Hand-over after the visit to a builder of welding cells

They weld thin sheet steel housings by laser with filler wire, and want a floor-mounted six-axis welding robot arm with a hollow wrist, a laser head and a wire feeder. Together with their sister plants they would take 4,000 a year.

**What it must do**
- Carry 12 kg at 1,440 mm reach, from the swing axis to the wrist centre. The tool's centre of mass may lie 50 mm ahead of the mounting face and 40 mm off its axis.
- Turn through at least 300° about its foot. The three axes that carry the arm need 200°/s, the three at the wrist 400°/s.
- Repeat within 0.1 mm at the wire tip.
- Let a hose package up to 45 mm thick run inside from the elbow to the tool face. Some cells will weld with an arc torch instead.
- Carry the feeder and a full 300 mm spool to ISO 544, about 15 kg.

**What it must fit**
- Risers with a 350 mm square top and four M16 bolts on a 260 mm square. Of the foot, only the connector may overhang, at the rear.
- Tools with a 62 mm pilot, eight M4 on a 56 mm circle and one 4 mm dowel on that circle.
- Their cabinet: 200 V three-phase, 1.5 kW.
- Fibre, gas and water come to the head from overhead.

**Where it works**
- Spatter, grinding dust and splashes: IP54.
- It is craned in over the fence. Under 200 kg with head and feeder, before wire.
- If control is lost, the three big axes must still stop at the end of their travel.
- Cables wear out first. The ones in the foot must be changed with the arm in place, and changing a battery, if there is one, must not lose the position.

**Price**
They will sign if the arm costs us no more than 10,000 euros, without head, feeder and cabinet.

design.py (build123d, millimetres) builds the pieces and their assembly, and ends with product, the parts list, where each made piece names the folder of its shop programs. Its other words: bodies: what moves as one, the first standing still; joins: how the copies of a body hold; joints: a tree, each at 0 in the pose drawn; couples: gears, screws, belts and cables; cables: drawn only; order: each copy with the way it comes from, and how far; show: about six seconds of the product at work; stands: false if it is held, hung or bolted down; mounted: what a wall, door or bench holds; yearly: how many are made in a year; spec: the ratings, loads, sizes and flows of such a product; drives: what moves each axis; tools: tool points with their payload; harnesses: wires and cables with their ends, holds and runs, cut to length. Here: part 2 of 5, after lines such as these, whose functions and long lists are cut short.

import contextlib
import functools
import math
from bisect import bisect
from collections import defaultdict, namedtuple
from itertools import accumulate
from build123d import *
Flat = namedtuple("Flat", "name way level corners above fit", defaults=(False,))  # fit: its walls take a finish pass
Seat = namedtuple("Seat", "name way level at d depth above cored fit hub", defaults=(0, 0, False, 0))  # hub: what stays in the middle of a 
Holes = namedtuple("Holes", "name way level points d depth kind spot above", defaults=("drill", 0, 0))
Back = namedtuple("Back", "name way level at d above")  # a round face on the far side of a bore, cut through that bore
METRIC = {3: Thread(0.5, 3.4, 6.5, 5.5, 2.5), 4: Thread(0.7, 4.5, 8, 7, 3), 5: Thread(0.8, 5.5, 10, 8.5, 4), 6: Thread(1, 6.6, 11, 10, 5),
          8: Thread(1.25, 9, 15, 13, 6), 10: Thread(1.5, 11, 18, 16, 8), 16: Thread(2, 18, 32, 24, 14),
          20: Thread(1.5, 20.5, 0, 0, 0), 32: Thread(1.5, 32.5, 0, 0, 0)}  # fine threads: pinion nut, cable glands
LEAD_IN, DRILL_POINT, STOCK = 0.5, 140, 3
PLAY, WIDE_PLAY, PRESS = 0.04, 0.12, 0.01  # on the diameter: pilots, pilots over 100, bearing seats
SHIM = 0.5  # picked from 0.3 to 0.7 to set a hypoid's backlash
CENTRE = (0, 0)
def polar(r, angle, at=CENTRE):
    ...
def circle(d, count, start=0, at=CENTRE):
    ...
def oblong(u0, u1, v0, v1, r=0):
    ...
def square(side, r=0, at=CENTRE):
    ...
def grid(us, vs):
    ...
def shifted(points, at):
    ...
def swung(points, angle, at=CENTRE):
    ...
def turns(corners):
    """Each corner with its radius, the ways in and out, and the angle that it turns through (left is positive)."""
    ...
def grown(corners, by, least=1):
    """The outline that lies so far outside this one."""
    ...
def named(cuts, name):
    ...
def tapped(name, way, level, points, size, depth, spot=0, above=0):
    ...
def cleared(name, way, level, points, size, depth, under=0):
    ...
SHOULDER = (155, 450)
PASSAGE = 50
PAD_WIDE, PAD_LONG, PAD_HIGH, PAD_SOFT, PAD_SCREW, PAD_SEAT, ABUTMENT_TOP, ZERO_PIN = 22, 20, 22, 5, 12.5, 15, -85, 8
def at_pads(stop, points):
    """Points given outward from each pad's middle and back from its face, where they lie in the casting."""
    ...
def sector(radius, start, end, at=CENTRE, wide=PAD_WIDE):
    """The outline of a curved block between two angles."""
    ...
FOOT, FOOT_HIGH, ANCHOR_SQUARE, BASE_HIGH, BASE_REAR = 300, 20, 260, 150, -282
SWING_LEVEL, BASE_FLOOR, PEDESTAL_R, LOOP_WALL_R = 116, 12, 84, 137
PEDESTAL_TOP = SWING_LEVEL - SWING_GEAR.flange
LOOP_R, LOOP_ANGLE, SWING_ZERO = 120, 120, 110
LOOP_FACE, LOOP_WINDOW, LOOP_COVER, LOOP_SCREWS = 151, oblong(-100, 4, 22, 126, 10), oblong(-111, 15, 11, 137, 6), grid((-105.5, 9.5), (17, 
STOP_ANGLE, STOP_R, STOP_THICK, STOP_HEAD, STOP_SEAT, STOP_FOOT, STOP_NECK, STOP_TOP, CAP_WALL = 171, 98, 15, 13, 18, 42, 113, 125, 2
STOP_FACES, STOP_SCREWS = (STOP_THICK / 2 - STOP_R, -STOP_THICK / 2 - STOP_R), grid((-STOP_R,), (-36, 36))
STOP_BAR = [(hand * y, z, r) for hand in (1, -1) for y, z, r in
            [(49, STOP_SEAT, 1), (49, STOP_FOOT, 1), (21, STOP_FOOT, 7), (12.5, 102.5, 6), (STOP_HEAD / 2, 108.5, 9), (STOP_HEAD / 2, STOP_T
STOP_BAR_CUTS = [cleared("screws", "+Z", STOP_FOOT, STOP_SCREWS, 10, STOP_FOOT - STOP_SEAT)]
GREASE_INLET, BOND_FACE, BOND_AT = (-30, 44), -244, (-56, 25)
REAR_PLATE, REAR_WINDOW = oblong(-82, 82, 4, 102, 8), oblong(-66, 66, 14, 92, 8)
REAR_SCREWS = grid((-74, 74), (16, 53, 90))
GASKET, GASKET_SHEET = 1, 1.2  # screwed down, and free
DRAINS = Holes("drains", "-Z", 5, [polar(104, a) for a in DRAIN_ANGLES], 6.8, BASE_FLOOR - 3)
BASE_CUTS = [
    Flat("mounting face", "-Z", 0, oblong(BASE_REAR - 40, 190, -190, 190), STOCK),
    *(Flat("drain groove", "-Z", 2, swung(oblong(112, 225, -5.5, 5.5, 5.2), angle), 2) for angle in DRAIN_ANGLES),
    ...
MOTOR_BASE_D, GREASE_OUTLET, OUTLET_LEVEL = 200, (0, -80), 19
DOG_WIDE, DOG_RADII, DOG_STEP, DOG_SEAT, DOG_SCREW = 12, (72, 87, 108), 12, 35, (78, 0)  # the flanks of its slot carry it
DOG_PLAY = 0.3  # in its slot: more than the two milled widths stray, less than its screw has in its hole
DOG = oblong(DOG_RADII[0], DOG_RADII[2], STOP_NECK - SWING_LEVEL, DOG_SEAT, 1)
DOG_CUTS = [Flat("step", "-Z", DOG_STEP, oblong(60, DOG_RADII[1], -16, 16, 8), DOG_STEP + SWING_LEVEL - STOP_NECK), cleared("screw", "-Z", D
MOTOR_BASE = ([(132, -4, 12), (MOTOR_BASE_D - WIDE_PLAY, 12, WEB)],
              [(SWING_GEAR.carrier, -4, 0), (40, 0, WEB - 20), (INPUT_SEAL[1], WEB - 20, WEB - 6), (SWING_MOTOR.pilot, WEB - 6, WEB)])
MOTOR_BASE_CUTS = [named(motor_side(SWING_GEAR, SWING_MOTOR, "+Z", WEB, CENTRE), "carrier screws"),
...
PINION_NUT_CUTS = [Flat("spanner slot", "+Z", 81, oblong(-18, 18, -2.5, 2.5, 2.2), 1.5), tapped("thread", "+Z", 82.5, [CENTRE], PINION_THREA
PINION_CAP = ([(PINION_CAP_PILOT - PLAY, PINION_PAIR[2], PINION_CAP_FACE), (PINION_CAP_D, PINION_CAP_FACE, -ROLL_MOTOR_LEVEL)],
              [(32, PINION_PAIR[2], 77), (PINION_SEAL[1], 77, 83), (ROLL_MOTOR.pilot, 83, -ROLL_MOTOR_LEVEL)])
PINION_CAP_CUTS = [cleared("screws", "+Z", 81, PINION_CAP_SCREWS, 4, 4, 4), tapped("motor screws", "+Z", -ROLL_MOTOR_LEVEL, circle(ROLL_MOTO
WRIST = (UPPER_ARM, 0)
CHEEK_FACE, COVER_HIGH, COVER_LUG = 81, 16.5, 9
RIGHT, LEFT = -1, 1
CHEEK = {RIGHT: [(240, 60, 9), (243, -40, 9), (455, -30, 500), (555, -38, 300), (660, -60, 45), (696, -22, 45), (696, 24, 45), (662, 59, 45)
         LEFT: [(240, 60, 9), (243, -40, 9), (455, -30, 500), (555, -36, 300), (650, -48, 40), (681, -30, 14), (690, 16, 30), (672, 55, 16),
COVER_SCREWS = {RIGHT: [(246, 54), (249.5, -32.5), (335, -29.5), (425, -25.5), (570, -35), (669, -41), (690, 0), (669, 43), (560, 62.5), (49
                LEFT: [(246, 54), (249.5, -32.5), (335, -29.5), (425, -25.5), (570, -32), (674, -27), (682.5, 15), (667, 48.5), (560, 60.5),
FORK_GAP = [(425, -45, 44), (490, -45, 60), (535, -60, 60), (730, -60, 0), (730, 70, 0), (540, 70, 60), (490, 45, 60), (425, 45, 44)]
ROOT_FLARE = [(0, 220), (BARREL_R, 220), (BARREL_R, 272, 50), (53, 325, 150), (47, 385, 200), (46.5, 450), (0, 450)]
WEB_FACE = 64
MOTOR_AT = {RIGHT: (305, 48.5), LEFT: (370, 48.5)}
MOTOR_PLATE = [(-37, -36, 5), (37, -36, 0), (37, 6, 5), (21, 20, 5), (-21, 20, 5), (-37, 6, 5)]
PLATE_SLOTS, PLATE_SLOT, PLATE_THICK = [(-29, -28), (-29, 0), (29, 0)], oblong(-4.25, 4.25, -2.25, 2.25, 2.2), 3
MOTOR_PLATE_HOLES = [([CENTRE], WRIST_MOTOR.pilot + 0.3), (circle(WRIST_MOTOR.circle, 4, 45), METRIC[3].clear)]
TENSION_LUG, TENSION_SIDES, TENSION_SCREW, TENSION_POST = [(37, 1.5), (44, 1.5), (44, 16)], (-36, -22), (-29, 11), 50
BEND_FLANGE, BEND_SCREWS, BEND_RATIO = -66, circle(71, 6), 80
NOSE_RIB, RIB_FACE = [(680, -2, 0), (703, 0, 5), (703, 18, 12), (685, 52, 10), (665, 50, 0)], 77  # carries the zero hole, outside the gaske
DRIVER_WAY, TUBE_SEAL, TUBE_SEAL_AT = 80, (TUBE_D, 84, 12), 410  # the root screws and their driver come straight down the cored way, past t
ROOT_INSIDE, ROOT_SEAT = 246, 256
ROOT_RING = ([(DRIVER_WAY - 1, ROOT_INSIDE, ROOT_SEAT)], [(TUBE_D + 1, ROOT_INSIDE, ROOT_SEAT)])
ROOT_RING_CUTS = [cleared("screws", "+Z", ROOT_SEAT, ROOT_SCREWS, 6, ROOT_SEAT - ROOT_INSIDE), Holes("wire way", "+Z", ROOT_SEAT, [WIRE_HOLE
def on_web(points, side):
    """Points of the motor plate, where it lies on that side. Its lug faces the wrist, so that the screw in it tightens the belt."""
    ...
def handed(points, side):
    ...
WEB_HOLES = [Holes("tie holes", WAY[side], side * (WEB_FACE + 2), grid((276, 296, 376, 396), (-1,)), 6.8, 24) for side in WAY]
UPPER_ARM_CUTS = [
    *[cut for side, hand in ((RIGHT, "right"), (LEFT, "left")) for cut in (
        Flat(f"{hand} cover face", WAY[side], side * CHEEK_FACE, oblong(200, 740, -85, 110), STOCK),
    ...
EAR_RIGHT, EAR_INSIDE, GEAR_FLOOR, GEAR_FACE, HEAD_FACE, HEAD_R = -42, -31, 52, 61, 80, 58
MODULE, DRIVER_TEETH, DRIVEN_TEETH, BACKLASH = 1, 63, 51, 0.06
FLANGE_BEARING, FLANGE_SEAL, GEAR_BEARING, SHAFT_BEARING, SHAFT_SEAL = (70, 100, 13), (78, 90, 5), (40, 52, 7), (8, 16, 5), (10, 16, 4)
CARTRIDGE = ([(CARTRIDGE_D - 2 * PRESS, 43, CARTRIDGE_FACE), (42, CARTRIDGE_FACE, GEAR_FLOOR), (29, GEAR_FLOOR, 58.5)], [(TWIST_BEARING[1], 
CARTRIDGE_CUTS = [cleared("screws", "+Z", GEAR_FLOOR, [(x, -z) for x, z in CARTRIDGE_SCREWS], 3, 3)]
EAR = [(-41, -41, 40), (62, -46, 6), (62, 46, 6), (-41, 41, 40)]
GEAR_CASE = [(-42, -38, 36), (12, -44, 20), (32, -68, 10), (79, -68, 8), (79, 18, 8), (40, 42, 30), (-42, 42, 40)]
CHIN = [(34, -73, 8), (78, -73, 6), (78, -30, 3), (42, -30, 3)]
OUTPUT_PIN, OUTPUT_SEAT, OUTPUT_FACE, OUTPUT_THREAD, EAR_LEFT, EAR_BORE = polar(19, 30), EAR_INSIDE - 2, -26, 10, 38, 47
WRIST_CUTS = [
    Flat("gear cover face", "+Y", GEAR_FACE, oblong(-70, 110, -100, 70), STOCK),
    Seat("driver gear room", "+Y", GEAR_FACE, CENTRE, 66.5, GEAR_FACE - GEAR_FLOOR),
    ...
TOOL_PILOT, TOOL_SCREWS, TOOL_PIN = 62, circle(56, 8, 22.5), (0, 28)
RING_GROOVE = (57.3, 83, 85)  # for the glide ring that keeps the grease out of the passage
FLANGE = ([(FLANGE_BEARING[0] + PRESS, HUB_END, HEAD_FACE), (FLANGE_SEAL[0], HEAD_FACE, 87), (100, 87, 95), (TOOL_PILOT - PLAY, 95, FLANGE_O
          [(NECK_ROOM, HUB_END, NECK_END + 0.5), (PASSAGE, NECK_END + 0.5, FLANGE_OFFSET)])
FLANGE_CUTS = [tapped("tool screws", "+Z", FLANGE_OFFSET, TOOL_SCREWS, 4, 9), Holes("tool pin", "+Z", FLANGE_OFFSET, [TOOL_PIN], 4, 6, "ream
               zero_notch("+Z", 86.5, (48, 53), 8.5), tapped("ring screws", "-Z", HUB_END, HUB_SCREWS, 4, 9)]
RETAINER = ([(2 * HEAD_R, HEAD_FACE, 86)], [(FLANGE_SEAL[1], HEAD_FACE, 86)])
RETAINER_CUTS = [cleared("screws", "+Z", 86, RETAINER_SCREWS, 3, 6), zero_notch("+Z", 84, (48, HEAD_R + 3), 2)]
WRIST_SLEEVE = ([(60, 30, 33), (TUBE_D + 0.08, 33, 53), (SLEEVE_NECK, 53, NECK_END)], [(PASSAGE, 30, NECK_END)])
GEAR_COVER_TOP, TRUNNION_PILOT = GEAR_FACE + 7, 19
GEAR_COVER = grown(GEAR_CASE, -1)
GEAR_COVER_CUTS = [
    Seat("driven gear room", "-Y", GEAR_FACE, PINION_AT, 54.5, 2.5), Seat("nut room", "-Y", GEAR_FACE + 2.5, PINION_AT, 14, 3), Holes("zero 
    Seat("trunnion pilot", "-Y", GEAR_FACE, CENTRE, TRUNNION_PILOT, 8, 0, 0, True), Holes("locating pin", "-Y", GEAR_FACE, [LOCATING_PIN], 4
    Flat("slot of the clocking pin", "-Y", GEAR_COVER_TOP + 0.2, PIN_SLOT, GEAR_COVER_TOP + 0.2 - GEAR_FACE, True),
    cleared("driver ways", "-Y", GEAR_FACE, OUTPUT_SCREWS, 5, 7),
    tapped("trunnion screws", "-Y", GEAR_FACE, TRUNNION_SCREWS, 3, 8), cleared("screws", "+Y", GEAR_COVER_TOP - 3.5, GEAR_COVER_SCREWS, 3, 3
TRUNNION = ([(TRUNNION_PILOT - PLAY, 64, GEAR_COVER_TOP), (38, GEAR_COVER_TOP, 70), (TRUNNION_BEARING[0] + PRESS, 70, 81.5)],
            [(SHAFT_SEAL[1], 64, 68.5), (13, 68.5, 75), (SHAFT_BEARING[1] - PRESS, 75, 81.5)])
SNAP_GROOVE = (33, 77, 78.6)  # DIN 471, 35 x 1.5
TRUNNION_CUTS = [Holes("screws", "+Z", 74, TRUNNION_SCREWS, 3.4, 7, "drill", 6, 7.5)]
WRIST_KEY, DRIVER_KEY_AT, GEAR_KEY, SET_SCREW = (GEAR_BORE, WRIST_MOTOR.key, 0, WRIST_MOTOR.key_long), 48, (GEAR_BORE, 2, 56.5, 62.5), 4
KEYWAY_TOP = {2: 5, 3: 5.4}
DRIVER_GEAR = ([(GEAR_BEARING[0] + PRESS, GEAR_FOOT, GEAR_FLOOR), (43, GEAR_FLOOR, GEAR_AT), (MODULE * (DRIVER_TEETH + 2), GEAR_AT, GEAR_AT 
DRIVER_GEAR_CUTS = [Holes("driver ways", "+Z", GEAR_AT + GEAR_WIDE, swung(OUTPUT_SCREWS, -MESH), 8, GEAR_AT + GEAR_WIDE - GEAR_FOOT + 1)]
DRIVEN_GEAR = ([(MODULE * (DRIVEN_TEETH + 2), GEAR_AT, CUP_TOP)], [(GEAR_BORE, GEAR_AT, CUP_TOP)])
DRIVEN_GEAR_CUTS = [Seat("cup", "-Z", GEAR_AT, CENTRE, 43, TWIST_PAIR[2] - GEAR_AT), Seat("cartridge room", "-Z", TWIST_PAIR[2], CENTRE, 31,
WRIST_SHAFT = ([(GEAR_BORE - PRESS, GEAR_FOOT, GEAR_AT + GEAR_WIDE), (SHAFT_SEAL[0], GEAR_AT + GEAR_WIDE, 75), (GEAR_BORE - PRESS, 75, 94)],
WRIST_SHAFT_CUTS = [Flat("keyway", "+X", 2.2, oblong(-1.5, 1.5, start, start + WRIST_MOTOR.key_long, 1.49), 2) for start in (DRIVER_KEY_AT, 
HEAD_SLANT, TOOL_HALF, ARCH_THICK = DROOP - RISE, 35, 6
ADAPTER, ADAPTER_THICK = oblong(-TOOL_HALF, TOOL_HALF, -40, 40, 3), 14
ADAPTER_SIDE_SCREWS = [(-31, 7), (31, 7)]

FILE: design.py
ADAPTER_CUTS = [Seat("flange pilot", "-Z", -3, CENTRE, TOOL_PILOT, 3, 0, 0, True), Seat("liner way", "-Z", 0, CENTRE, 40, ADAPTER_THICK + 1),
                Holes("pin", "-Z", 0, [TOOL_PIN], 4 - 2 * PRESS, 6, "ream"), cleared("screws", "+Z", 9, TOOL_SCREWS, 4, 9, 5),
                tapped("left arch", "+X", TOOL_HALF, ADAPTER_SIDE_SCREWS, 5, 12), tapped("right arch", "-X", -TOOL_HALF, ADAPTER_SIDE_SCREWS, 5, 12)]
HEAD_BACK, BEAM_AXIS, NOZZLE_TIP = 107, 172, -397
ARCH = [(-29, -29, 3), (-12, -46, 4), (30, -4, 20), (76, 4, 28), (80, -90, 5), (HEAD_BACK - 1, -90, 3), (HEAD_BACK - 1, -14, 55), (74, 29, 40), (29, 29, 10)]
ARCH_HEAD_SCREWS = grid((HEAD_BACK - 10,), (-36, -81))
ARCH_HOLES = [(10, -7), (39, 12), (57, 14), (76, 7), (90, -13)]  # for hose ties
ARCH_SCREWS = [polar(math.hypot(u, v), math.degrees(math.atan2(u, v)) - HEAD_SLANT) for u, v in ADAPTER_SIDE_SCREWS] + ARCH_HEAD_SCREWS
HEAD_PLATE, HEAD_PLATE_THICK, HEAD_SCREWS = oblong(-TOOL_HALF, TOOL_HALF, -140, -28, 3), 17, grid((-22, 22), (-102, -128))
HEAD_PLATE_CUTS = [cleared("head screws", "-X", HEAD_BACK - 7, HEAD_SCREWS, 6, 7, HEAD_PLATE_THICK - 7),
                   tapped("left arch", "+Y", TOOL_HALF, ARCH_HEAD_SCREWS, 5, 12), tapped("right arch", "-Y", -TOOL_HALF, ARCH_HEAD_SCREWS, 5, 12)]
FIBRE_AXIS, FIBRE_TOP, CAMERA_AXIS, WIRE_AXIS, HEAD_SOCKET = (137, 0), 100, (186, 0), 138, (247, 14)
FOCUS, WIRE_SLANT, WIRE_OUT = NOZZLE_TIP - 15, 45, 12  # the guide's bent tip aims the wire at the focus, and ends WIRE_OUT short of it
HUB_D, SPOOL_BORE, DRIVE_PIN = 50, 50.5, (44.5, 0)  # for spools to ISO 544: bore 50.5 +2.5, driving hole at 44.5
SPIGOT = {"Collimator": (40, [FIBRE_AXIS], -65, -77), "Camera tube": (30, [CAMERA_AXIS], -65, -75), "Camera": (25, [CAMERA_AXIS], -5, -13),
          "Focus unit": (42, [(BEAM_AXIS, 0)], -165, -153), "Nozzle": (18, [(BEAM_AXIS, 0)], -346, -338), "Feeder motor": (40, [(-172, 0)], 102, 90),
          "Feeder knob": (10, [(-52, 9)], 82, 68), "Spool hub": (HUB_D, [CENTRE], 118, 130)}
# Bent sheet is given by its middle line
BEND_RADIUS, BRACKET_THICK, BRACKET_SLANT, BRACKET_SIDES, PLUG_WAY = 1.5, 6, 25, (-60, 0), 13
BRACKET_KNEE = (BRACKET_FACE - BRACKET_THICK / 2, 128)
BRACKET = [(BRACKET_KNEE[0], -28), BRACKET_KNEE, polar(-208, BRACKET_SLANT, BRACKET_KNEE)]
FEEDER_SCREWS, FEEDER_MOTOR_AT, FEEDER_WIRE = grid((-190, -130), (-18, 18)), (-172, 0), (9, 42)
STAND_THICK, STAND_WIDE = 8, 90
STAND = [(46, STAND_THICK / 2), (-STAND_THICK / 2, STAND_THICK / 2), (-STAND_THICK / 2, 395)]
SPOOL_HIGH, SPOOL_D, SPINDLE_SCREWS = 215, 270, circle(54, 3, 90)

# ---------------------------------------------------------------- wiring hardware
BUNDLE_D, GLAND_ACROSS, GLAND_LONG, SLEEVE_BORE, SLEEVE_D, SLEEVE_HIGH = 12.5, 36, 22, 21, 28.3, 18
SADDLE_THICK, SADDLE_HALF, SADDLE_HIGH, SADDLE_LONG, INSERT_SCREWS = 2, 22, 39, 84, grid((0,), (-16, 16))
SADDLE = [(hand * u, v) for hand in (-1, 1) for u, v in [(SADDLE_HALF + 1, SADDLE_HIGH + 1), (SADDLE_HALF + 1, 1), (44, 1)][::hand]]
LID_THICK, LID_GROMMETS, GROMMET_HOLE = 3, [(-165, 62), (-128, 105)], 32  # the motors' plugs pass these holes
REAR_THICK, SOCKET_AT, SOCKET_DEEP = 5, (-10, 35), 14
SOCKET_WINDOW, SOCKET_SCREWS = oblong(-43, 43, -17.5, 17.5, 2), grid((-51.5, 51.5), (-16, 16))  # heavy-duty housing, size 16 B
SOCKET_PINS = [*grid((-25, -10), (-11, 0, 11)), *grid((-18, -3), (-12, -4, 4, 12)), *grid(range(5, 27, 7), range(-12, 13, 6)), (-35, 0)]  # 40 A, 10 A, 16 A, earth
BOARD_AT, BOARD, BOARD_HOLES, BOARD_THICK, SPACER = (-20, 74), oblong(-44, 44, -15, 15), grid((-39, 39), (-10, 10)), 1.6, 8
BATTERY_AT, BATTERY_SCREWS, EARTH_AT = (52, 53), [(0, -31.5), (0, 31.5)], (32.5, 61)
REAR_TAPS = [(shifted(SOCKET_SCREWS, SOCKET_AT) + [EARTH_AT], 4), (shifted(BOARD_HOLES, BOARD_AT) + shifted(BATTERY_SCREWS, BATTERY_AT), 3)]
MOUNT_HIGH, TOOTHED = 9, 0.7


# ================================================================ modelling helpers
def spot(way, level, at=CENTRE):
    u, v = at[:2]
    return Vector({"X": (level, u, v), "Y": (u, level, v), "Z": (u, v, level)}[way[-1]])


def heading(way):
    return spot(way, -1 if way[0] == "-" else 1)


def on(way, level, at=CENTRE):
    """The place of a piece that stands on that face, its z axis along way."""
    return Plane(spot(way, level, at), spot(way, 0, (1, 0)), heading(way)).location


def outline(corners, lay=lambda u, v: Vector(u, v)):
    """A closed wire of straights and corner arcs."""
    bends = []
    for p, r, a, b, turn in turns(corners):
        leg, rise = r * math.tan(abs(turn) / 2), r * (1 / math.cos(turn / 2) - 1)
        bends.append([lay(q.X, q.Y) for q in ([p - a * leg, p + (b - a).normalized() * rise, p + b * leg] if r else [p])])
    edges = []
    for here, after in zip(bends, bends[1:] + bends[:1]):
        if len(here) > 1:
            edges.append(Edge.make_three_point_arc(*here))
        edges.append(Edge.make_line(here[-1], after[0]))
    return Wire(edges)


def rim(axis, level, corners):
    return outline(corners, lambda u, v: spot(axis, level, (u, v)))


def slab(axis, corners, start, end, draft=0, edge=0):
    """An outline drawn along an axis; it narrows by draft toward its end, whose edge is rounded."""
    if draft:
        solid = Solid.make_loft([rim(axis, start, corners), rim(axis, end, grown(corners, -abs(end - start) * math.tan(math.radians(draft))))], True)
    else:
        solid = Solid.extrude(Face(rim(axis, start, corners)), spot(axis, end - start))
    return solid.fillet(edge, [e for e in solid.edges() if abs(e.center().dot(spot(axis, 1)) - end) < 1e-4]) if edge else solid


def parted(corners, right, left, parting=0, draft=1.5, edge=0):
    """A side outline with draft both ways from a parting across y."""
    return slab("Y", corners, parting, right, draft, edge).fuse(slab("Y", corners, parting, left, draft, edge))


def spun(axis, profile, at=CENTRE):
    """A profile of (radius, level, corner radius) turned about an axis."""
    face = Face(outline(profile, lambda r, level: spot(axis, level, polar(r, 90, at))))
    return Solid.revolve(face, 360, Axis(spot(axis, 0, at), spot(axis, 1)))


def drum(axis, d, start, end, at=CENTRE, draft=0, edge=0):
    return spun(axis, [(0, start), (d / 2, start), (d / 2 - abs(end - start) * math.tan(math.radians(draft)), end, edge), (0, end)], at)


def tube(bore, d, start, end):
    return spun("Z", [(bore / 2, start), (d / 2, start), (d / 2, end), (bore / 2, end)])


def stepped(steps, out, lead=LEAD_IN):
    """The line of a turned outside (out = 1) or bore (-1), with a lead-in on each edge that stands out."""
    line = []
    for k, (d, start, end) in enumerate(steps):
        free = [not 0 <= j < len(steps) or out * (d - steps[j][0]) > 0 for j in (k - 1, k + 1)]
        line += [(d / 2 - out * lead, start), (d / 2, start + lead)] if free[0] else [(d / 2, start)]
        line += [(d / 2, end - lead), (d / 2 - out * lead, end)] if free[1] else [(d / 2, end)]
    return line


def half_section(outside, inside):
    bore = stepped(inside, -1) if inside else [(0, outside[0][1]), (0, outside[-1][2])]
    return Face(rim("Y", 0, stepped(outside, 1) + bore[::-1]))


def drilled(holes):
    """The drill for these holes, and how deep its full diameter goes."""
    if holes.kind == "tap":
        return round(holes.d - METRIC[holes.d].pitch + 0.01, 1), holes.depth + 3 * METRIC[holes.d].pitch
    return (round(holes.d - (0.2 if holes.d < 13 else 0.5), 1), holes.depth + 1) if holes.kind == "ream" else (holes.d, holes.depth)


def swept(cut):
    """What one machined feature takes away."""
    out = 1 if cut.way[0] == "+" else -1
    if isinstance(cut, Flat):
        return [slab(cut.way, cut.corners, cut.level, cut.level + out * cut.above)]
    if isinstance(cut, Back):
        return [drum(cut.way, cut.d, cut.level, cut.level - out * cut.above, cut.at)]
    r = cut.d / 2
    if isinstance(cut, Seat):
        mouth = [(r + LEAD_IN, cut.above)] * bool(cut.above) + [(r + LEAD_IN, 0), (r, -LEAD_IN)] if cut.fit else [(r, cut.above)]
        profile, points = [(cut.hub / 2, cut.above), *mouth, (r, -cut.depth), (cut.hub / 2, -cut.depth)], [cut.at]
    elif not cut.d:
        profile, points = oblong(0, cut.spot / 2, 0, cut.above), cut.points
    else:
        d, deep = drilled(cut)
        mouth = [(cut.spot / 2, cut.above), (cut.spot / 2, 0), (r, 0)] if cut.spot else [(r, cut.above)]
        step = [(r, -cut.depth), (d / 2, -cut.depth)] if d < cut.d else []
        profile, points = [(0, cut.above), *mouth, *step, (d / 2, -deep), (0, -deep - d / 2 / math.tan(math.radians(DRILL_POINT / 2)))], cut.points
    return [spun(cut.way, [(radius, cut.level + out * h) for radius, h, *_ in profile], at) for at in points]


def machine(cuts):
    """Cuts the listed faces, seats and holes from the piece that is being built."""
    for cut in cuts:
        add(swept(cut), mode=Mode.SUBTRACT, clean=False)


def section(x, y0, y1, z0, z1, n, mid, slope):
    """The outline across X at x: y0 to y1 wide at height mid, z0 to z1 high. n: 2 an ellipse, 6 nearly square. Both halves lean in from mid by slope, the draft."""
    y, half, edges = (y0 + y1) / 2, (y1 - y0) / 2, []
    for high, power in zip((z1 - mid, z0 - mid), n):
        lean = min(slope * abs(high), 0.6 * half)
        angles = [k * math.pi / 200 for k in range(201)]
        rise = [abs(math.sin(t)) ** (2 / power) if 0 < k < 200 else 0 for k, t in enumerate(angles)]
        fine = [(x, y + (half - lean * r) * math.copysign(abs(math.cos(t)) ** (2 / power), math.cos(t)), mid + high * r) for t, r in zip(angles, rise)]
        run = [0, *accumulate(math.dist(a, b) for a, b in zip(fine, fine[1:]))]
        spots = [(bisect(run, s := run[-1] * k / 12) - 1, s) for k in range(1, 12)]
        points = [Vector(fine[0]), *(Vector(fine[i]) + (Vector(fine[i + 1]) - Vector(fine[i])) * ((s - run[i]) / (run[i + 1] - run[i])) for i, s in spots), Vector(fine[-1])]
        ways = [Vector(0, -lean, way * high).normalized() * (run[-1] / 12) for way in (1, -1)]
        edges.append(Edge.make_spline(points, ways, parameters=list(range(13)), scale=False))
    return Wire(edges)


def even(rows, count=16):
    """Rows at even steps, on curves that pass through the given ones and never overshoot them."""
    flat = [(*r[:5], *(r[5] if isinstance(r[5], tuple) else (r[5], r[5])), r[6]) for r in rows]
    steps = [b[0] - a[0] for a, b in zip(flat, flat[1:])]
    rates = [[(v - u) / h for u, v in zip(a, b)] for a, b, h in zip(flat, flat[1:], steps)]
    slopes = [rates[0], *([2 * p * q / (p + q) if p * q > 0 else 0 for p, q in zip(a, b)] for a, b in zip(rates, rates[1:])), rates[-1]]
    out = []
    for i in range(count):
        s, k = i * sum(steps) / (count - 1), 0
        while k < len(steps) - 1 and s > steps[k]:
            s, k = s - steps[k], k + 1
        t, h = s / steps[k], steps[k]
        r = [(1 + 2 * t) * (1 - t) ** 2 * a + t * (1 - t) ** 2 * h * p + t * t * (3 - 2 * t) * b + t * t * (t - 1) * h * q
             for a, b, p, q in zip(flat[k], flat[k + 1], slopes[k], slopes[k + 1])]
        out.append((*r[:5], (r[5], r[6]), r[7]))
    return out


def body(rows, wall=0, at=Plane.ZX, draft=2):
    """A smooth solid through rows (x, y0, y1, z0, z1, fullness, parting) in the frame at; with wall, the room inside it."""
    rows = [(r[0], r[1] + wall, r[2] - wall, r[3] + wall, r[4] - wall, *r[5:]) for r in rows]
    return Solid.make_loft([at * section(*r, math.tan(math.radians(draft))) for r in even(rows)])


def block(x0, x1, y0, y1, z0, z1, r=0):
    solid = Solid.make_box(x1 - x0, y1 - y0, z1 - z0, Plane((x0, y0, z0)))
    return solid.fillet(r, solid.edges()) if r else solid


# ================================================================ castings: skin, core, core prints, machined piece
@functools.cache
def base_skin():
    with BuildPart() as skin:
        add(spun("Z", [(0, -STOCK), (230, -STOCK), (230, FOOT_HIGH), (146, FOOT_HIGH, 20), (143.5, BASE_HIGH + STOCK), (0, BASE_HIGH + STOCK)]))
        add(slab("Z", square(FOOT + 1, 20), -STOCK, BASE_HIGH + STOCK, 1.2), mode=Mode.INTERSECT)
        add(slab("Z", oblong(BASE_REAR - 5.9, -90, -88, 88, 8), -STOCK, 108, 1.2, 5))  # connector box
        add(slab("Z", swung(oblong(136, 154, -12, 12, 4), SWING_ZERO), -STOCK, BASE_HIGH + STOCK, 1.2))  # rib of the zero notch
        add(slab("Z", oblong(-114, 18, 60, LOOP_FACE + 7.5, 6), -STOCK, 141, 1.2, 2.5))  # boss of the loop cover
    return skin.part


def base_prints():
    return [drum("Z", 2 * LOOP_WALL_R, BASE_HIGH + STOCK, 190, draft=5), slab("Z", oblong(-335, BASE_REAR - 1.5, -72, 72, 4), -STOCK, 98, 1.2),
            slab("Z", oblong(-106, 10, LOOP_FACE + 1.5, 200, 4), -STOCK, 131, 1.2), *(drum("Z", 26, -STOCK, -25, at, 5) for at in DRAINS.points)]


def base_core():
    with BuildPart() as core:
        top = PEDESTAL_TOP + STOCK
        add(spun("Z", [(0, 16), (63, 16, 8), (65, top, 2), (PEDESTAL_R - 1, top, 2), (PEDESTAL_R, BASE_FLOOR, 6), (LOOP_WALL_R, BASE_FLOOR, 6),
                       (LOOP_WALL_R, BASE_HIGH + STOCK), (0, BASE_HIGH + STOCK)]))
        add(block(BASE_REAR + 14, -100, -78, 78, BASE_FLOOR + 1, 100, 6))
        add([slab("X", REAR_WINDOW, -300, -250), slab("Y", LOOP_WINDOW, 88, 170)])
        add([drum("Z", 28, 5, STOP_SEAT + STOCK, at, 4) for at in STOP_SCREWS], mode=Mode.SUBTRACT)  # bosses of the stop bar
        add(slab("X", oblong(-84, BOND_AT[0] + 9, 5, BOND_AT[1] + 9, 5), BOND_FACE - 2, BOND_FACE + 20), mode=Mode.SUBTRACT)  # earth boss
        add(slab("Y", oblong(-42, -18, 0, 56, 8), -150, -66), mode=Mode.SUBTRACT)  # rib for the grease way
        add([drum("Z", 26, -STOCK, DRAINS.level, at, 10, 3) for at in DRAINS.points])
        add(base_prints())
    return core.part


def make_base():
    with BuildPart() as base:
        add(base_skin())
        add(base_core(), mode=Mode.SUBTRACT)
        machine([DRAINS, *BASE_CUTS])
    return base.part


@functools.cache
def turret_upright():
    with BuildPart() as upright:
        add(slab("Y", UPRIGHT, 0, UPRIGHT_FACE - STOCK, 1.5, 5))
        add(slab("Y", UPRIGHT, 0, 10, 4, 6))
        blend = [(1, 326), (60, 326), (60, 333), (8, 333, 46), (8, 380), (1, 380)]  # into the bowl's rim
        add(slab("X", blend, 200, 245) & slab("Y", [(215, 324), (223, 324), (236, 382), (226, 382)], -5, 65).rotate(Axis((223, 0, 0), (0, 0, 1)), 5.5))
        add(slab("Y", [(86, 495, 0), (140, 520, 0), (130, 570, 3), (90, 570, 3)], 0, -60, 1.5))  # post of the zero mark
        add(slab("Y", oblong(SHOULDER[0] - 13, SHOULDER[0] + 13, 530, 554, 4), 0, -42, 1.5, 2.5))  # boss of the grease outlet
        add([slab("Y", corners, -60, ABUTMENT_TOP, 2) for corners in at_pads(SHOULDER_STOP, oblong(-PAD_WIDE / 2, PAD_WIDE / 2, PAD_LONG - 3, PAD_LONG + 24, 2))])
    return upright.part


def turret_nose(start=-128):
    return slab("Y", grown(NOSE, 4 + start * math.tan(math.radians(1.2))), start, -204, 1.2, 9)


@functools.cache
def turret_skin():
    with BuildPart() as skin:
        add(slab("Z", CABLE_BOX, 270, 160))
        add(parted(oblong(-270, 0, 163, 268), -160, 160), mode=Mode.INTERSECT)
        add(body(BOWL))
        add(turret_nose(0))
        add([slab("Y", shifted(LUG, at), 0, face + math.copysign(STOCK, face), 1.5, 4) for at, face in zip((RIGHT_LUG, LEFT_LUG), LUG_FACES)])  # lifting lugs
        add(slab("Y", oblong(-184, -84, 212, 266, 8), 0, LEDGE_FACE + 2, 1.2))  # ledge of the spool stand
    return skin.part


def turret_prints():
    return [parted(BOWL_RIM, -165, 210, draft=1.1), parted(oblong(-160, 160, 110, 149), -160, 160, draft=1.1), drum("Y", 154, -60, -95, SHOULDER, 3),
            slab("Y", NOSE_WINDOW, -188, -228, 3)]


@functools.cache
def turret_bowl():
    with BuildPart() as room:
        add(body(BOWL, BOWL_WALL))
        add(block(-87, 300, -200, 200, TURRET_FLOOR, 358), mode=Mode.INTERSECT)
        add(block(-100, -20, -150, -96, 170, 238, 8), mode=Mode.SUBTRACT)  # wall over the cable duct
        add(turret_prints()[:2])
    return room.part


def turret_pockets():
    return [slab("Y", UPRIGHT_POCKET, -4, -54) - drum("Y", 178, 5, -60, SHOULDER) - [drum("Y", 20, -60, -42, at, edge=4) for at in named(TURRET_CUTS, "stop pads").points],
            slab("Z", square(138, 22), 140, 340),  # well of the swing motor
            slab("Z", shifted(oblong(-11, 11, -11, 20, 8), GREASE_OUTLET), 140, 200),
            slab("Z", BOX_ROOM, 290, BOX_FLOOR, edge=6) - block(-215, -163, -145, -120, 168, 200, 4),  # less the boss of the lifting threads
            slab("Z", oblong(-131, -96, -28, 32, 14), 140, 200),  # the harness comes up here with its plugs on
            block(-72, -2, -194, -143, 196, 250, 10),
            block(-130, -28, -140, -104, 192, 230, 5),
            block(-70, -30, -160, -120, 198, 228, 5),
            spun("Y", [(0, -60), (77, -60), (76, -50, 3), (65, -50), (64, SHOULDER_LEVEL - STOCK, 3), (0, SHOULDER_LEVEL - STOCK)], SHOULDER), *turret_prints()[2:]]


def turret_core():
    with BuildPart() as core:
        add(turret_bowl())
        add([turret_upright(), turret_nose()], mode=Mode.SUBTRACT)
        add(turret_pockets())
    return core.part


def make_turret():
    with BuildPart() as turret:
        add(turret_skin())
        add(turret_bowl(), mode=Mode.SUBTRACT)
        add([turret_upright(), turret_nose()])
        add(turret_pockets(), mode=Mode.SUBTRACT)
        machine(TURRET_CUTS)
    return turret.part


@functools.cache
def lower_arm_skin():
    face = ARM_FACE + STOCK
    with BuildPart() as skin:
        add(body(BEAM))
        add(spun("Y", [(0, face), (92.5, face), (94, ARM_PARTING), (92.5, -151, 9), (58, -153, 3), (55, -165, 4), (0, -165)]))
        add(spun("Y", [(0, face), (69, face), (70.5, ARM_PARTING), (69, -148, 9), (44, -149, 2), (41, -155, 3), (0, -155)], ELBOW))
        add(slab("Y", grown([(*SADDLE_SCREWS[k], 1) for k in (0, 1, 3, 2)], 11), ARM_PARTING, SADDLE_FACE - 2, 2))
        add(parted(SWELLING, -151, -111, ARM_PARTING, 2, 5))  # in front of the saddle
        for stop, at in ((SHOULDER_STOP, CENTRE), (ELBOW_STOP, ELBOW)):
            add(parted(sector(stop.radius, *stop.lug, at), -130, LUG_FACE, ARM_PARTING, 1.2))
    return skin.part


def lower_arm_prints():
    face = ARM_FACE + STOCK
    return [drum("Y", 150, face, -60, draft=3), drum("Y", 107, face, -60, ELBOW, 3), *(drum("Y", CORE_HOLE_D + 1, -104, -60, at, 2) for at in CORE_HOLES)]


def lower_arm_core():
    face = ARM_FACE + STOCK
    with BuildPart() as core:
        add(body(BEAM, ARM_WALL))
        add([drum("Y", 182, -170, -80), drum("Y", 136, -170, -80, ELBOW)], mode=Mode.SUBTRACT)
        add(spun("Y", [(0, face), (75, face), (73, -140, 8), (47, -142, 3), (44, -153, 3), (0, -153)]))  # grease rooms
        add(spun("Y", [(0, face), (53.5, face), (51, -138, 8), (34, -143), (0, -143)], ELBOW))
        add(lower_arm_prints())
    return core.part


def make_lower_arm():
    with BuildPart() as arm:
        add(lower_arm_skin())
        add(lower_arm_core(), mode=Mode.SUBTRACT)
        machine(LOWER_ARM_CUTS + GREASE_PORTS)
    return arm.part


LEG_FRAME = Plane((0, 0, 0), spot("Y", 0, polar(1, LEG_SLANT)), (0, -1, 0))


def leg(wall=0):
    return body([(s, t0, t1, -y1, -y0, n, mid) for s, t0, t1, y0, y1, n, mid in LEG], wall, LEG_FRAME)


@functools.cache
def elbow_housing_skin():
    with BuildPart() as skin:
        add(leg())
        add(drum("X", 2 * BARREL_R, 0, 300, ROLL) & parted(oblong(BARREL_REAR - 4, 310, 100, 300), -80, 80, draft=1.2))
        add(parted(oblong(-150, BARREL_FRONT + 3.6, -150, 350), -90, 90, draft=1.2), mode=Mode.INTERSECT)
        add(spun("Y", [(0, HUB_FACE - STOCK), (HUB_R - 1, HUB_FACE - STOCK), (HUB_R + 1, 0), (HUB_R + 0.5, STOCK), (0, STOCK)]))
        add(slab("Y", grown(HOOD, 3), 0, HOOD_FACE - STOCK, 1.4))
        add(drum("Y", CAP_D + 8, 10, CAP_FACE + 2, CAP_AT, 4))
        add(spun("Y", [(0, 4), (67, 4, 3), (74, 70), (0, 70)]), mode=Mode.SUBTRACT)  # scoop round the elbow motor
        add(slab("Y", [CENTRE, polar(150, LEG_SLANT + 33), (-150, 150), (-150, -150), (150, -150), polar(150, LEG_SLANT - 66)], 70, 3.5, 12), mode=Mode.SUBTRACT)
        add(parted([(97, 236, 0), (148, 236, 0), (133, 285, 4), (103, 285, 4)], -53, 53, edge=2))  # equipment lugs
        add(slab("Y", oblong(BRACKET_FACE - 4, -58, -27, 27, 5), 0, -58, 1.5))
        start, end = ELBOW_STOP.faces
        add(slab("Y", sector(ELBOW_STOP.radius - 3, start - 2, end + 2, wide=PAD_WIDE + 10), 0, ELBOW_STOP.level - 2, 1.5))  # seats and abutment of the stop pads
        add(slab("Y", sector(ELBOW_STOP.radius, start + 10, end - 10), -60, ABUTMENT_TOP, 2))
        add(parted(swung(oblong(60, 96, -20, 20, 6), EAR_ANGLE), -60, 2))  # ear of the zero hole and its tabs
        add(slab("Y", NAME_PAD, 40, 61, 6))
        add(drum("Y", NOTCH_D + 1, 55, 1, NOTCH_HOLE, 1.5, 3), mode=Mode.SUBTRACT)  # the lead bush's recess is cast, which leaves an even wall round it
    return skin.part


def elbow_housing_prints():
    return [spun("X", [(0, 10), (58, 35), (58, 80), (0, 80)], ROLL), spun("X", [(0, 220), (55, 220), (55, 262), (0, 286)], ROLL),
            slab("Y", grown(HOOD, -1), HOOD_FACE - STOCK, -145, 3), drum("Y", 40, 30, 85, CAP_AT, 1.5), drum("Y", 86, -60, -95, draft=3)]

def elbow_housing_core():
    with BuildPart() as core:
        add(leg(7))
        add(block(BARREL_FRONT - 8, 300, -80, 80, 0, 300), mode=Mode.SUBTRACT)
        add(slab("Y", grown(HOOD, -5), -125, -7))
        add([drum("Y", 2 * HUB_R + 6, -80, 80), drum("X", 2 * BARREL_R - 2, 40, 260, ROLL)], mode=Mode.SUBTRACT)
        add(drum("Y", PINION_BOSS_D, -20, -PINION_CAP_FACE - 2, ROLL_PINION_AT), mode=Mode.SUBTRACT)  # seat of the roll pinion
        add([drum("Y", 13, -130, HOOD_BOSS_END, at, edge=3) for at in HOOD_SCREWS], mode=Mode.SUBTRACT)
        add(slab("Y", swung(oblong(0, 34, -24, 24, 4), ENTRY_ANGLE, ENTRY_AT), *GLAND_SHELF), mode=Mode.SUBTRACT)  # shelf of the gland plate
        add(drum("Y", NOTCH_D + 15, -11, 70, NOTCH_HOLE), mode=Mode.SUBTRACT)  # wall round the lead bush
        add(drum("Y", CAP_D, 70, 42, CAP_AT, edge=3), mode=Mode.SUBTRACT)
        add(spun("X", [(0, 75), (58, 75), (58, 86), (64, 92), (64, 130, 4), (43, 130), (43, 140), (60, 140, 4), (60, 186), (55, 191), (55, 225), (0, 225)], ROLL))
        add(drum("Y", COIL_BOSS_D, COIL_FACE, COIL_END, COIL_HOLE, edge=2), mode=Mode.SUBTRACT)  # boss for the wrist's wires
        add(drum("Y", 86, -60, ELBOW_LEVEL - STOCK, draft=3, edge=3))
        add(elbow_housing_prints())
    return core.part


def make_elbow_housing():
    with BuildPart() as housing:
        add(elbow_housing_skin())
        add(elbow_housing_core(), mode=Mode.SUBTRACT)
        machine(ELBOW_CUTS)
    return housing.part


@functools.cache
def upper_arm_skin():
    face = CHEEK_FACE + 2
    with BuildPart() as skin:
        loft([Face(rim("Y", y, grown(CHEEK[side], crown))) for y, side, crown in
              ((-face, RIGHT, 0), (-66, RIGHT, 3), (0, RIGHT, 5), (66, LEFT, 3), (face, LEFT, 0))], ruled=True)
        add(spun("X", ROOT_FLARE) & parted(oblong(ROOT_FACE - 3.6, 500, -90, 90), -80, 80, draft=1.2))
        add(slab("Y", NOSE_RIB, 68, RIB_FACE, 3))
    return skin.part


def upper_arm_prints():
    face = CHEEK_FACE + 2
    return [parted(oblong(420, 730, -95, 120), -75, 75) & slab("Z", FORK_GAP, -130, 130), spun("X", [(0, 178), (25, 190), (25, 250), (0, 250)]),
            *(slab("Y", grown(CHEEK[side], -2), side * face, side * 105, 3) for side in CHEEK)]


def upper_arm_core():
    with BuildPart() as core:
        for side in CHEEK:
            add(slab("Y", grown(CHEEK[side], -4), 0, side * 90))
        add(spun("X", [(0, 240), (62, 240), (62, 270, 40), (45, 322, 100), (DRIVER_WAY / 2 + 0.5, 385), (DRIVER_WAY / 2 + 0.5, 404), (0, 404)]))
        add(block(200, ROOT_INSIDE, -100, 100, -100, 100), mode=Mode.SUBTRACT)
        add(drum("X", DRIVER_WAY + 10, ROOT_FACE, ROOT_INSIDE + 2), mode=Mode.SUBTRACT)  # pad of the root ring
        add(slab("Z", grown(FORK_GAP, 6), -100, 100), mode=Mode.SUBTRACT)
        add(drum("X", TUBE_SEAL[1] + 12, 404, 460), mode=Mode.SUBTRACT)  # boss of the tube seal
        for side in CHEEK:
            add(slab("Y", [(266, -10, 4), (406, -10, 4), (412, 4, 0), (540, 4, 0), (540, 100, 0), (266, 100, 0)], side * (WEB_FACE - 7), side * (WEB_FACE + 2)), mode=Mode.SUBTRACT)  # motor web
            add(slab("Y", on_web(oblong(48, 62, -35, -23, 3), side), side * WEB_FACE, side * 78), mode=Mode.SUBTRACT)  # tension post
            add([drum("Y", 11, side * 95, side * 66, at, edge=2) for at in COVER_SCREWS[side]], mode=Mode.SUBTRACT)
        add([slab("Y", shifted(oblong(-23, 23, -21.5, 21.5, 3), at), -70, 70) for at in MOTOR_AT.values()])  # motor windows
        add([drum("X", DRIVER_WAY, 400, 470), drum("X", TUBE_SEAL[1], TUBE_SEAL_AT, 470)])
        add(upper_arm_prints())
        add([drum("Y", 88, BEND_FLANGE - 2, -44, WRIST, edge=3), drum("Y", 56, 70, 79, WRIST)], mode=Mode.SUBTRACT)
        add([drum("Y", 56, -75, -30, WRIST), drum("Y", 41, 60, 85, WRIST)])
    return core.part


def make_upper_arm():
    with BuildPart() as arm:
        add(upper_arm_skin())
        add(upper_arm_core(), mode=Mode.SUBTRACT)
        machine(WEB_HOLES + UPPER_ARM_CUTS)
    return arm.part


@functools.cache
def wrist_body_skin():
    with BuildPart() as skin:
        add(spun("X", [(0, 29), (41, 29, 8), (HEAD_R, 50, 14), (HEAD_R, HEAD_FACE + 5), (0, HEAD_FACE + 5)]))
        add(parted(oblong(0, HEAD_FACE + 3.5, -80, 80), -70, 70), mode=Mode.INTERSECT)
        add(slab("Y", grown(EAR, 1), 0, EAR_RIGHT - 2, 2))
        add(slab("Y", grown(GEAR_CASE, 1.5), 0, GEAR_FACE + 2, 1.5))
        add(slab("Y", CHIN, 0, -46, 2, 1.2))
        add(slab("Y", CHIN, 0, 50, 2, 1.2))
        add(parted(oblong(56, 78, 40, 63, 4), -26, 26, draft=3, edge=2))  # equipment pad
    return skin.part


def wrist_body_prints():
    return [parted(oblong(-70, 31, -85, 70), EAR_INSIDE + 2, EAR_LEFT), spun("X", [(0, 75), (44, 75), (44, 102), (0, 120)])]


def wrist_body_core():
    with BuildPart() as core:
        add(spun("X", [(0, 20), (24, 20), (24, 57), (44, 57, 3), (44, 80), (0, 80)]))
        add(block(45, 63, -37, 34, -61, -29, 4))  # grease sump
        add(wrist_body_prints())
    return core.part


def make_wrist_body():
    with BuildPart() as wrist:
        add(wrist_body_skin())
        add(wrist_body_core(), mode=Mode.SUBTRACT)
        machine(WRIST_CUTS)
    return wrist.part


# ================================================================ die-cast and moulded covers: outside, room inside, screw pockets
def arm_cover_shapes(side):
    face, points = side * (CHEEK_FACE + GASKET), COVER_SCREWS[side]
    level = lambda high: face + side * high
    room = slab("Y", grown(CHEEK[side], -COVER_WALL), face, level(COVER_HIGH - COVER_WALL), 4, 2.5)
    room = room.cut(*(drum("Y", 13.5, level(COVER_HIGH), level(-1), at, 4) for at in points))
    pockets = [spun("Y", [(0, face), (2.25, face), (2.5, level(COVER_LUG)), (4, level(COVER_LUG)), (4.4, level(COVER_HIGH + 1)), (0, level(COVER_HIGH + 1))], at) for at in points]
    return slab("Y", CHEEK[side], face, level(COVER_HIGH), 4, 5), room, pockets


ENTRY = on("-Y", HOOD_FACE, ENTRY_AT) * Rot(0, 0, ENTRY_ANGLE)  # on the hood's rim where the sleeve comes in; x points inward
GLAND_FACE = Pos(COVER_WALL + 0.2, 0, 0) * Rot(0, HOOD_DRAFT, 0) * on("-X", 0, (0, ENTRY_HIGH))


def hood_shapes():
    level = lambda high: HOOD_FACE - high
    room = slab("Y", grown(HOOD, -COVER_WALL), HOOD_FACE, level(HOOD_HIGH - COVER_WALL), HOOD_DRAFT, 6)
    room = room.cut(*(drum("Y", 25, level(HOOD_HIGH), level(-1), at, 2) for at in HOOD_SCREWS))
    pockets = [spun("Y", [(0, HOOD_FACE), (2.25, HOOD_FACE), (2.5, level(HOOD_LUG)), (7, level(HOOD_LUG)), (9.5, level(HOOD_HIGH + 1)), (0, level(HOOD_HIGH + 1))], at) for at in HOOD_SCREWS]
    half = GLAND_ACROSS / 2 + 0.3
    notch = ENTRY * slab("X", [(-half - 1.6, 0), (half + 1.6, 0), (half - 0.6, ENTRY_HIGH + half, half - 1), (0.6 - half, ENTRY_HIGH + half, half - 1)], -1, 12)
    outside = slab("Y", HOOD, HOOD_FACE, level(HOOD_HIGH), HOOD_DRAFT, 9)
    return outside, room.fuse(notch & outside), pockets


def elbow_cap_shapes():
    pockets = [spun("Y", [(0, 0), (2.25, 0), (2.4, 3), (4, 3), (4.2, 7), (0, 7)], at) for at in CAP_SCREWS]
    return drum("Y", CAP_D, 0, 5, draft=4, edge=1), drum("Y", 40, 0, 2, draft=20), pockets


def stop_cap_shapes():
    """Its flanks slant so that the dog meets them flat."""
    gap = math.radians(180 - STOP_ANGLE)
    flank = [(x, -x * math.tan(gap) - DOG_WIDE / 2 / math.cos(gap)) for x in (STOP_FACES[0] + CAP_WALL, STOP_FACES[1] - CAP_WALL)]
    outside = slab("Z", [(x, hand * y, 2) for hand in (1, -1) for x, y in flank[::hand]], STOP_NECK, STOP_TOP + CAP_WALL, 0.6, 1)
    return outside, slab("Z", oblong(*STOP_FACES, -STOP_HEAD / 2, STOP_HEAD / 2), STOP_NECK, STOP_TOP, 0.6), []


def cover(outside, room, pockets):
    with BuildPart() as shell:
        add(outside)
        for hollow in (room, *pockets):
            add(hollow, mode=Mode.SUBTRACT)
    return shell.part


def make_stop_cap():
    return cover(*stop_cap_shapes())


def make_right_cover():
    return cover(*arm_cover_shapes(RIGHT))


def make_left_cover():
    return cover(*arm_cover_shapes(LEFT))


def make_elbow_cap():
    return cover(*elbow_cap_shapes())


def make_hood():
    return cover(*hood_shapes())


# ================================================================ turned and milled pieces
def turned(profile, cuts=()):
    with BuildPart() as piece:
        revolve(half_section(*profile), Axis.Z)
        machine(cuts)
    return piece.part


def plate(axis, corners, start, end, cuts=(), holes=(), windows=()):
    """A plate across an axis. holes: (points, diameter)."""
    with BuildPart() as piece:
        extrude(Face(rim(axis, start, corners)), abs(end - start), spot(axis, end - start))
        for points, d in holes:
            add([drum(axis, d, start, end, at) for at in points], mode=Mode.SUBTRACT)
        for window in windows:
            add(slab(axis, window, start, end), mode=Mode.SUBTRACT)
        machine(cuts)
    return piece.part


def make_motor_base():
    return turned(MOTOR_BASE, MOTOR_BASE_CUTS)


def make_stop_bar():
    return plate("X", STOP_BAR, *STOP_FACES, STOP_BAR_CUTS)


def make_stop_dog():
    return plate("Y", DOG, (DOG_PLAY - DOG_WIDE) / 2, (DOG_WIDE - DOG_PLAY) / 2, DOG_CUTS)


def make_root_ring():
    return turned(ROOT_RING, ROOT_RING_CUTS)


def make_roll_shaft():
    return turned(ROLL_SHAFT, ROLL_SHAFT_CUTS)


def make_seal_collar():
    return turned(SEAL_COLLAR)


def make_clamp_ring():
    return turned(CLAMP_RING, CLAMP_RING_CUTS)


def make_rear_cover():
    return turned(REAR_COVER, REAR_COVER_CUTS)


def make_pinion_nut():
    return turned(PINION_NUT, PINION_NUT_CUTS)


def make_pinion_cap():
    return turned(PINION_CAP, PINION_CAP_CUTS)


def make_cartridge():
    return turned(CARTRIDGE, CARTRIDGE_CUTS)


def make_flange():
    with BuildPart() as flange:
        add(turned(FLANGE, FLANGE_CUTS))
        add(drum("Z", *RING_GROOVE), mode=Mode.SUBTRACT)
    return flange.part


def make_retainer():
    return turned(RETAINER, RETAINER_CUTS)


def make_wrist_sleeve():
    return turned(WRIST_SLEEVE)


def make_wrist_shaft():
    return turned(WRIST_SHAFT, WRIST_SHAFT_CUTS)


def make_trunnion():
    with BuildPart() as trunnion:
        add(turned(TRUNNION, TRUNNION_CUTS))
        add(tube(SNAP_GROOVE[0], 40, *SNAP_GROOVE[1:]), mode=Mode.SUBTRACT)
    return trunnion.part


def make_process_tube():
    with BuildPart() as guide:
        with BuildSketch(Plane.XY.offset(TUBE_FROM)):
            Circle(TUBE_D / 2)
            Circle(PASSAGE / 2, mode=Mode.SUBTRACT)
        extrude(amount=TUBE_TO - TUBE_FROM)
        chamfer(guide.edges().group_by(Axis.Z)[-1].sort_by(SortBy.LENGTH)[-1], LEAD_IN)
    return guide.part


def involute_wheel(module, teeth, level):
    """The outline of a 20 degree spur gear, a tooth on +x."""
    pitch = module * teeth / 2
    base, root, tip = pitch * math.cos(math.radians(20)), pitch - 1.25 * module, pitch + module
    roll = lambda r: math.tan(a := math.acos(min(1, base / r))) - a
    half = lambda r: math.degrees((math.pi * module / 2 - BACKLASH) / (2 * pitch) + roll(pitch) - roll(r))
    point = lambda r, tooth, hand: (*polar(r, 360 * tooth / teeth + hand * half(r)), level)
    edges = []
    for k in range(teeth):
        edges += [Edge.make_three_point_arc(*(point(r, k, -1) for r in (root, pitch, tip))), Edge.make_line(point(tip, k, -1), point(tip, k, 1)),
                  Edge.make_three_point_arc(*(point(r, k, 1) for r in (tip, pitch, root))), Edge.make_line(point(root, k, 1), point(root, k + 1, -1))]
    return Face(Wire(edges))


def spur_gear(teeth, blank, key, cuts):
    (*hub, (tips, start, end)), bore = blank
    with BuildPart() as gear:
        add(turned(([*hub, (tips + 0.02, start, end)], bore), cuts))
        extrude(involute_wheel(MODULE, teeth, 0), end + 1, (0, 0, 1), mode=Mode.INTERSECT)
        with BuildSketch():
            Rectangle(KEYWAY_TOP[key], key, align=(Align.MIN, Align.CENTER))
        extrude(amount=end, mode=Mode.SUBTRACT)
    return gear.part


def make_driver_gear():
    return spur_gear(DRIVER_TEETH, DRIVER_GEAR, WRIST_KEY[1], DRIVER_GEAR_CUTS)


def make_driven_gear():
    return spur_gear(DRIVEN_TEETH, DRIVEN_GEAR, GEAR_KEY[1], DRIVEN_GEAR_CUTS)


def make_gear_cover():
    return plate("Y", GEAR_COVER, GEAR_FACE, GEAR_COVER_TOP, GEAR_COVER_CUTS)


def make_tool_adapter():
    return plate("Z", ADAPTER, -3, ADAPTER_THICK, ADAPTER_CUTS)


def make_head_plate():
    return plate("X", HEAD_PLATE, HEAD_BACK - HEAD_PLATE_THICK, HEAD_BACK, HEAD_PLATE_CUTS)


# ================================================================ sheet pieces
def folded(line, thick):
    """The section of sheet that is bent along this middle line, with an inside radius of one and a half thicknesses."""
    points, sides = [Vector(*p) for p in line], ([], [])
    for k, p in enumerate(points):
        a, b = ((points[j + 1] - points[j]).normalized() for j in (max(k - 1, 0), min(k, len(points) - 2)))
        for hand, side in zip((1, -1), sides):
            q = p + Vector(a.Y + b.Y, -a.X - b.X) * (hand * thick / 2 / (1 + a.dot(b)))
            side.append((q.X, q.Y, (0 < k < len(points) - 1) * thick * (BEND_RADIUS + (hand * a.cross(b).Z > 0))))
    return sides[0] + sides[1][::-1]


def make_turret_lid():
    return plate("Z", LID, LID_LEVEL, LID_LEVEL + LID_THICK, holes=[(LID_SCREWS, METRIC[5].clear), (LID_GROMMETS, GROMMET_HOLE)])


def make_nose_cover():
    return plate("Z", NOSE_COVER, 0, LID_THICK, holes=[(NOSE_SCREWS, METRIC[4].clear)])


def make_gland_plate():
    with BuildPart() as carrier:
        add(slab("Y", folded(GLAND_PLATE, GLAND_THICK), *GLAND_SIDES))
        with Locations(*(on("+Z", -GLAND_SEAT, at) for at in GLAND_SCREWS)):
            Hole(METRIC[5].clear / 2, GLAND_THICK + 1)
        with Locations(GLAND_FACE):
            Hole(GLAND_THREAD / 2, GLAND_THICK + 1)
    return carrier.part


def make_rear_plate():
    face = BASE_REAR - GASKET
    return plate("X", REAR_PLATE, face - REAR_THICK, face, holes=[(REAR_SCREWS, METRIC[5].clear), *REAR_TAPS], windows=[shifted(SOCKET_WINDOW, SOCKET_AT)])


def make_rear_gasket():
    return plate("X", REAR_PLATE, BASE_REAR - GASKET_SHEET, BASE_REAR, holes=[(REAR_SCREWS, METRIC[5].clear)], windows=[REAR_WINDOW])


def make_loop_cover():
    face = LOOP_FACE + GASKET
    return plate("Y", LOOP_COVER, face, face + LID_THICK, holes=[(LOOP_SCREWS, METRIC[4].clear)])


def make_loop_gasket():
    return plate("Y", LOOP_COVER, LOOP_FACE, LOOP_FACE + GASKET_SHEET, holes=[(LOOP_SCREWS, METRIC[4].clear)], windows=[LOOP_WINDOW])


def cover_gasket(side):
    start, end = side * CHEEK_FACE, side * (CHEEK_FACE + GASKET_SHEET)
    with BuildPart() as gasket:
        add(plate("Y", CHEEK[side], start, end, windows=[grown(CHEEK[side], -4)]))
        add([drum("Y", 10.8, start, end, at) for at in COVER_SCREWS[side]])
        add(slab("Y", CHEEK[side], start, end), mode=Mode.INTERSECT)
        add([drum("Y", METRIC[4].clear, start, end, at) for at in COVER_SCREWS[side]], mode=Mode.SUBTRACT)
    return gasket.part


def make_right_gasket():
    return cover_gasket(RIGHT)


def make_left_gasket():
    return cover_gasket(LEFT)


def make_tool_arch():
    return plate("Z", ARCH, 0, ARCH_THICK, holes=[(ARCH_SCREWS + ARCH_HOLES, METRIC[5].clear)])


def make_zero_mark():
    notch = [(-18, -7, 2), (18, -7, 2), (18, 7, 2), (2, 7), (0, 3), (-2, 7), (-18, 7, 2)]
    return plate("Z", notch, 0, MARK_THICK, holes=[(MARK_HOLES, METRIC[4].clear)])


def make_mark_tab():
    return plate("Z", TAB, 0, MARK_THICK, holes=[([CENTRE], METRIC[5].clear)])


def shim(bore, d, screws=()):
    with BuildPart() as ring:
        with BuildSketch():
            Circle(d / 2)
            Circle(bore / 2, mode=Mode.SUBTRACT)
        extrude(amount=SHIM)
        for at in screws:
            add(drum("Z", METRIC[5].clear, 0, SHIM, at), mode=Mode.SUBTRACT)
    return ring.part


def make_roll_shim():
    return shim(ROLL_BEARING[0] + 0.5, 108, RING_SCREWS)


def make_twist_shim():
    return shim(FLANGE_BEARING[0] + 0.3, 79)


def make_saddle():
    with BuildPart() as saddle:
        add(slab("Y", folded(SADDLE, SADDLE_THICK), -SADDLE_LONG / 2, SADDLE_LONG / 2))
        with Locations(*SADDLE_HOLES):
            Hole(METRIC[5].clear / 2)
        with Locations(*INSERT_SCREWS):
            Hole(METRIC[4].clear / 2)
    return saddle.part


def motor_plate_web(side):
    return plate("Z", handed(MOTOR_PLATE, side), 0, PLATE_THICK, holes=MOTOR_PLATE_HOLES, windows=[shifted(PLATE_SLOT, at) for at in handed(PLATE_SLOTS, side)])


def make_right_motor_plate():
    with BuildPart() as carrier:
        add(motor_plate_web(RIGHT))
        add(slab("Y", folded(TENSION_LUG, PLATE_THICK), *TENSION_SIDES))
        add(drum("X", 3, 40, 47, TENSION_SCREW), mode=Mode.SUBTRACT)
    return carrier.part


def make_left_motor_plate():
    right = make_right_motor_plate()
    with BuildPart() as carrier:
        mirror(right, Plane.YZ)
    return carrier.part


SHELF = Pos(BRACKET[1][0], sum(BRACKET_SIDES) / 2, BRACKET[1][1]) * Rot(0, -BRACKET_SLANT, 0) * Pos(0, 0, BRACKET_THICK / 2)


def make_feeder_bracket():
    with BuildPart() as bracket:
        add(slab("Y", folded(BRACKET, BRACKET_THICK), *BRACKET_SIDES))
        with Locations(*(on("-X", BRACKET_FACE, at) for at in BRACKET_SCREWS), *(SHELF * Pos(*at) for at in FEEDER_SCREWS)):
            Hole(METRIC[6].clear / 2, BRACKET_THICK + 1)
        with Locations(on("-X", BRACKET_FACE, ELBOW_OUTLET)):
            Hole(PLUG_WAY / 2, BRACKET_THICK + 1)
    return bracket.part


def make_spool_stand():
    with BuildPart() as stand:
        add(slab("Y", folded(STAND, STAND_THICK), -STAND_WIDE / 2, STAND_WIDE / 2))
        with Locations(*STAND_HOLES, *(on("+X", 0, at) for at in shifted(SPINDLE_SCREWS, (0, SPOOL_HIGH)))):
            Hole(METRIC[8].clear / 2, STAND_THICK + 1)
    return stand.part

# ================================================================ bought pieces
def make_screw(size, length):
    thread = METRIC[size]
    with BuildPart() as screw:
        add(spun("Z", [(0, -length), (0.4 * size, -length), (size / 2, 0.1 * size - length), (size / 2, 0), (thread.head / 2, 0),
                       (thread.head / 2, 0.9 * size), (thread.head / 2 - 0.1 * size, size), (0, size)]))
        with BuildSketch(Plane.XY.offset(size)):
            RegularPolygon(thread.key / 2, 6, major_radius=False)
        extrude(amount=-0.55 * size, mode=Mode.SUBTRACT)
    return screw.part


def make_washer_screw(size, length, washer):
    d, thick = washer
    with BuildPart() as screw:
        add([make_screw(size, length), drum("Z", d, 0, -thick)])
    return screw.part


def make_nut(size, across, high):
    with BuildPart() as nut:
        with BuildSketch():
            RegularPolygon(across / 2, 6, major_radius=False)
            Circle(size / 2, mode=Mode.SUBTRACT)
        extrude(amount=high)
    return nut.part


def make_set_screw(size, length):
    with BuildPart() as screw:
        add(spun("Z", [(0, -length), (0.4 * size, -length), (size / 2, 0.1 * size - length), (size / 2, 0), (0, 0)]))
        with BuildSketch():
            RegularPolygon(size / 4, 6, major_radius=False)
        extrude(amount=-0.39 * size, mode=Mode.SUBTRACT)
    return screw.part


def make_dowel(d, length):
    return turned(([(d, 0, length)], []))


def make_ring(bore, d, wide):
    with BuildPart() as ring:
        add(tube(bore, d, 0, wide))
    return ring.part


def make_o_ring(bore, cord=2):
    with BuildPart() as ring:
        Torus((bore + cord) / 2, cord / 2)
    return ring.part


def make_lip_seal(bore, d, wide):
    lip, case = bore / 2 - 0.2, d / 2 + 0.1
    with BuildPart() as seal:
        add(spun("Z", [(lip + 1, wide), (case, wide), (case, 0), (case - 1.5, 0), (case - 1.5, wide - 1.5), (lip + 2.5, wide - 1.5), (lip + 2, 0.5), (lip + 0.6, 0.5), (lip, 1.2), (lip, 2)]))
    return seal.part


def make_tube_seal():
    """Tube and arm turn together. The three soft ribs take up the scatter of the cored hole."""
    bore, d, wide = TUBE_SEAL
    ribs = [(d / 2 + out, wide * (k + along) / 3) for k in range(3) for out, along in ((-1, 0), (1.2, 0.5), (1.2, 0.7))]
    with BuildPart() as seal:
        add(spun("Z", [(bore / 2 - 0.8, wide), (bore / 2 - 0.8, 3), (bore / 2 + 1, 0), *ribs, (d / 2 - 1, wide)]))
    return seal.part


def make_race(bore, d, wide, outer):
    split = bore + 0.32 * (d - bore)
    with BuildPart() as race:
        seat, track = (d / 2, split / 2 + 0.05) if outer else (bore / 2, split / 2)
        add(spun("Z", [(track, 0), (seat, 0, 0.4), (seat, wide, 0.4), (track, wide)]))
        if bore > 30:
            add(tube(split - 1, split + 3 + 0.1 * outer, wide / 4 - 0.03 * outer, wide * 3 / 4 + 0.03 * outer), mode=Mode.SUBTRACT if outer else Mode.ADD)
    return race.part
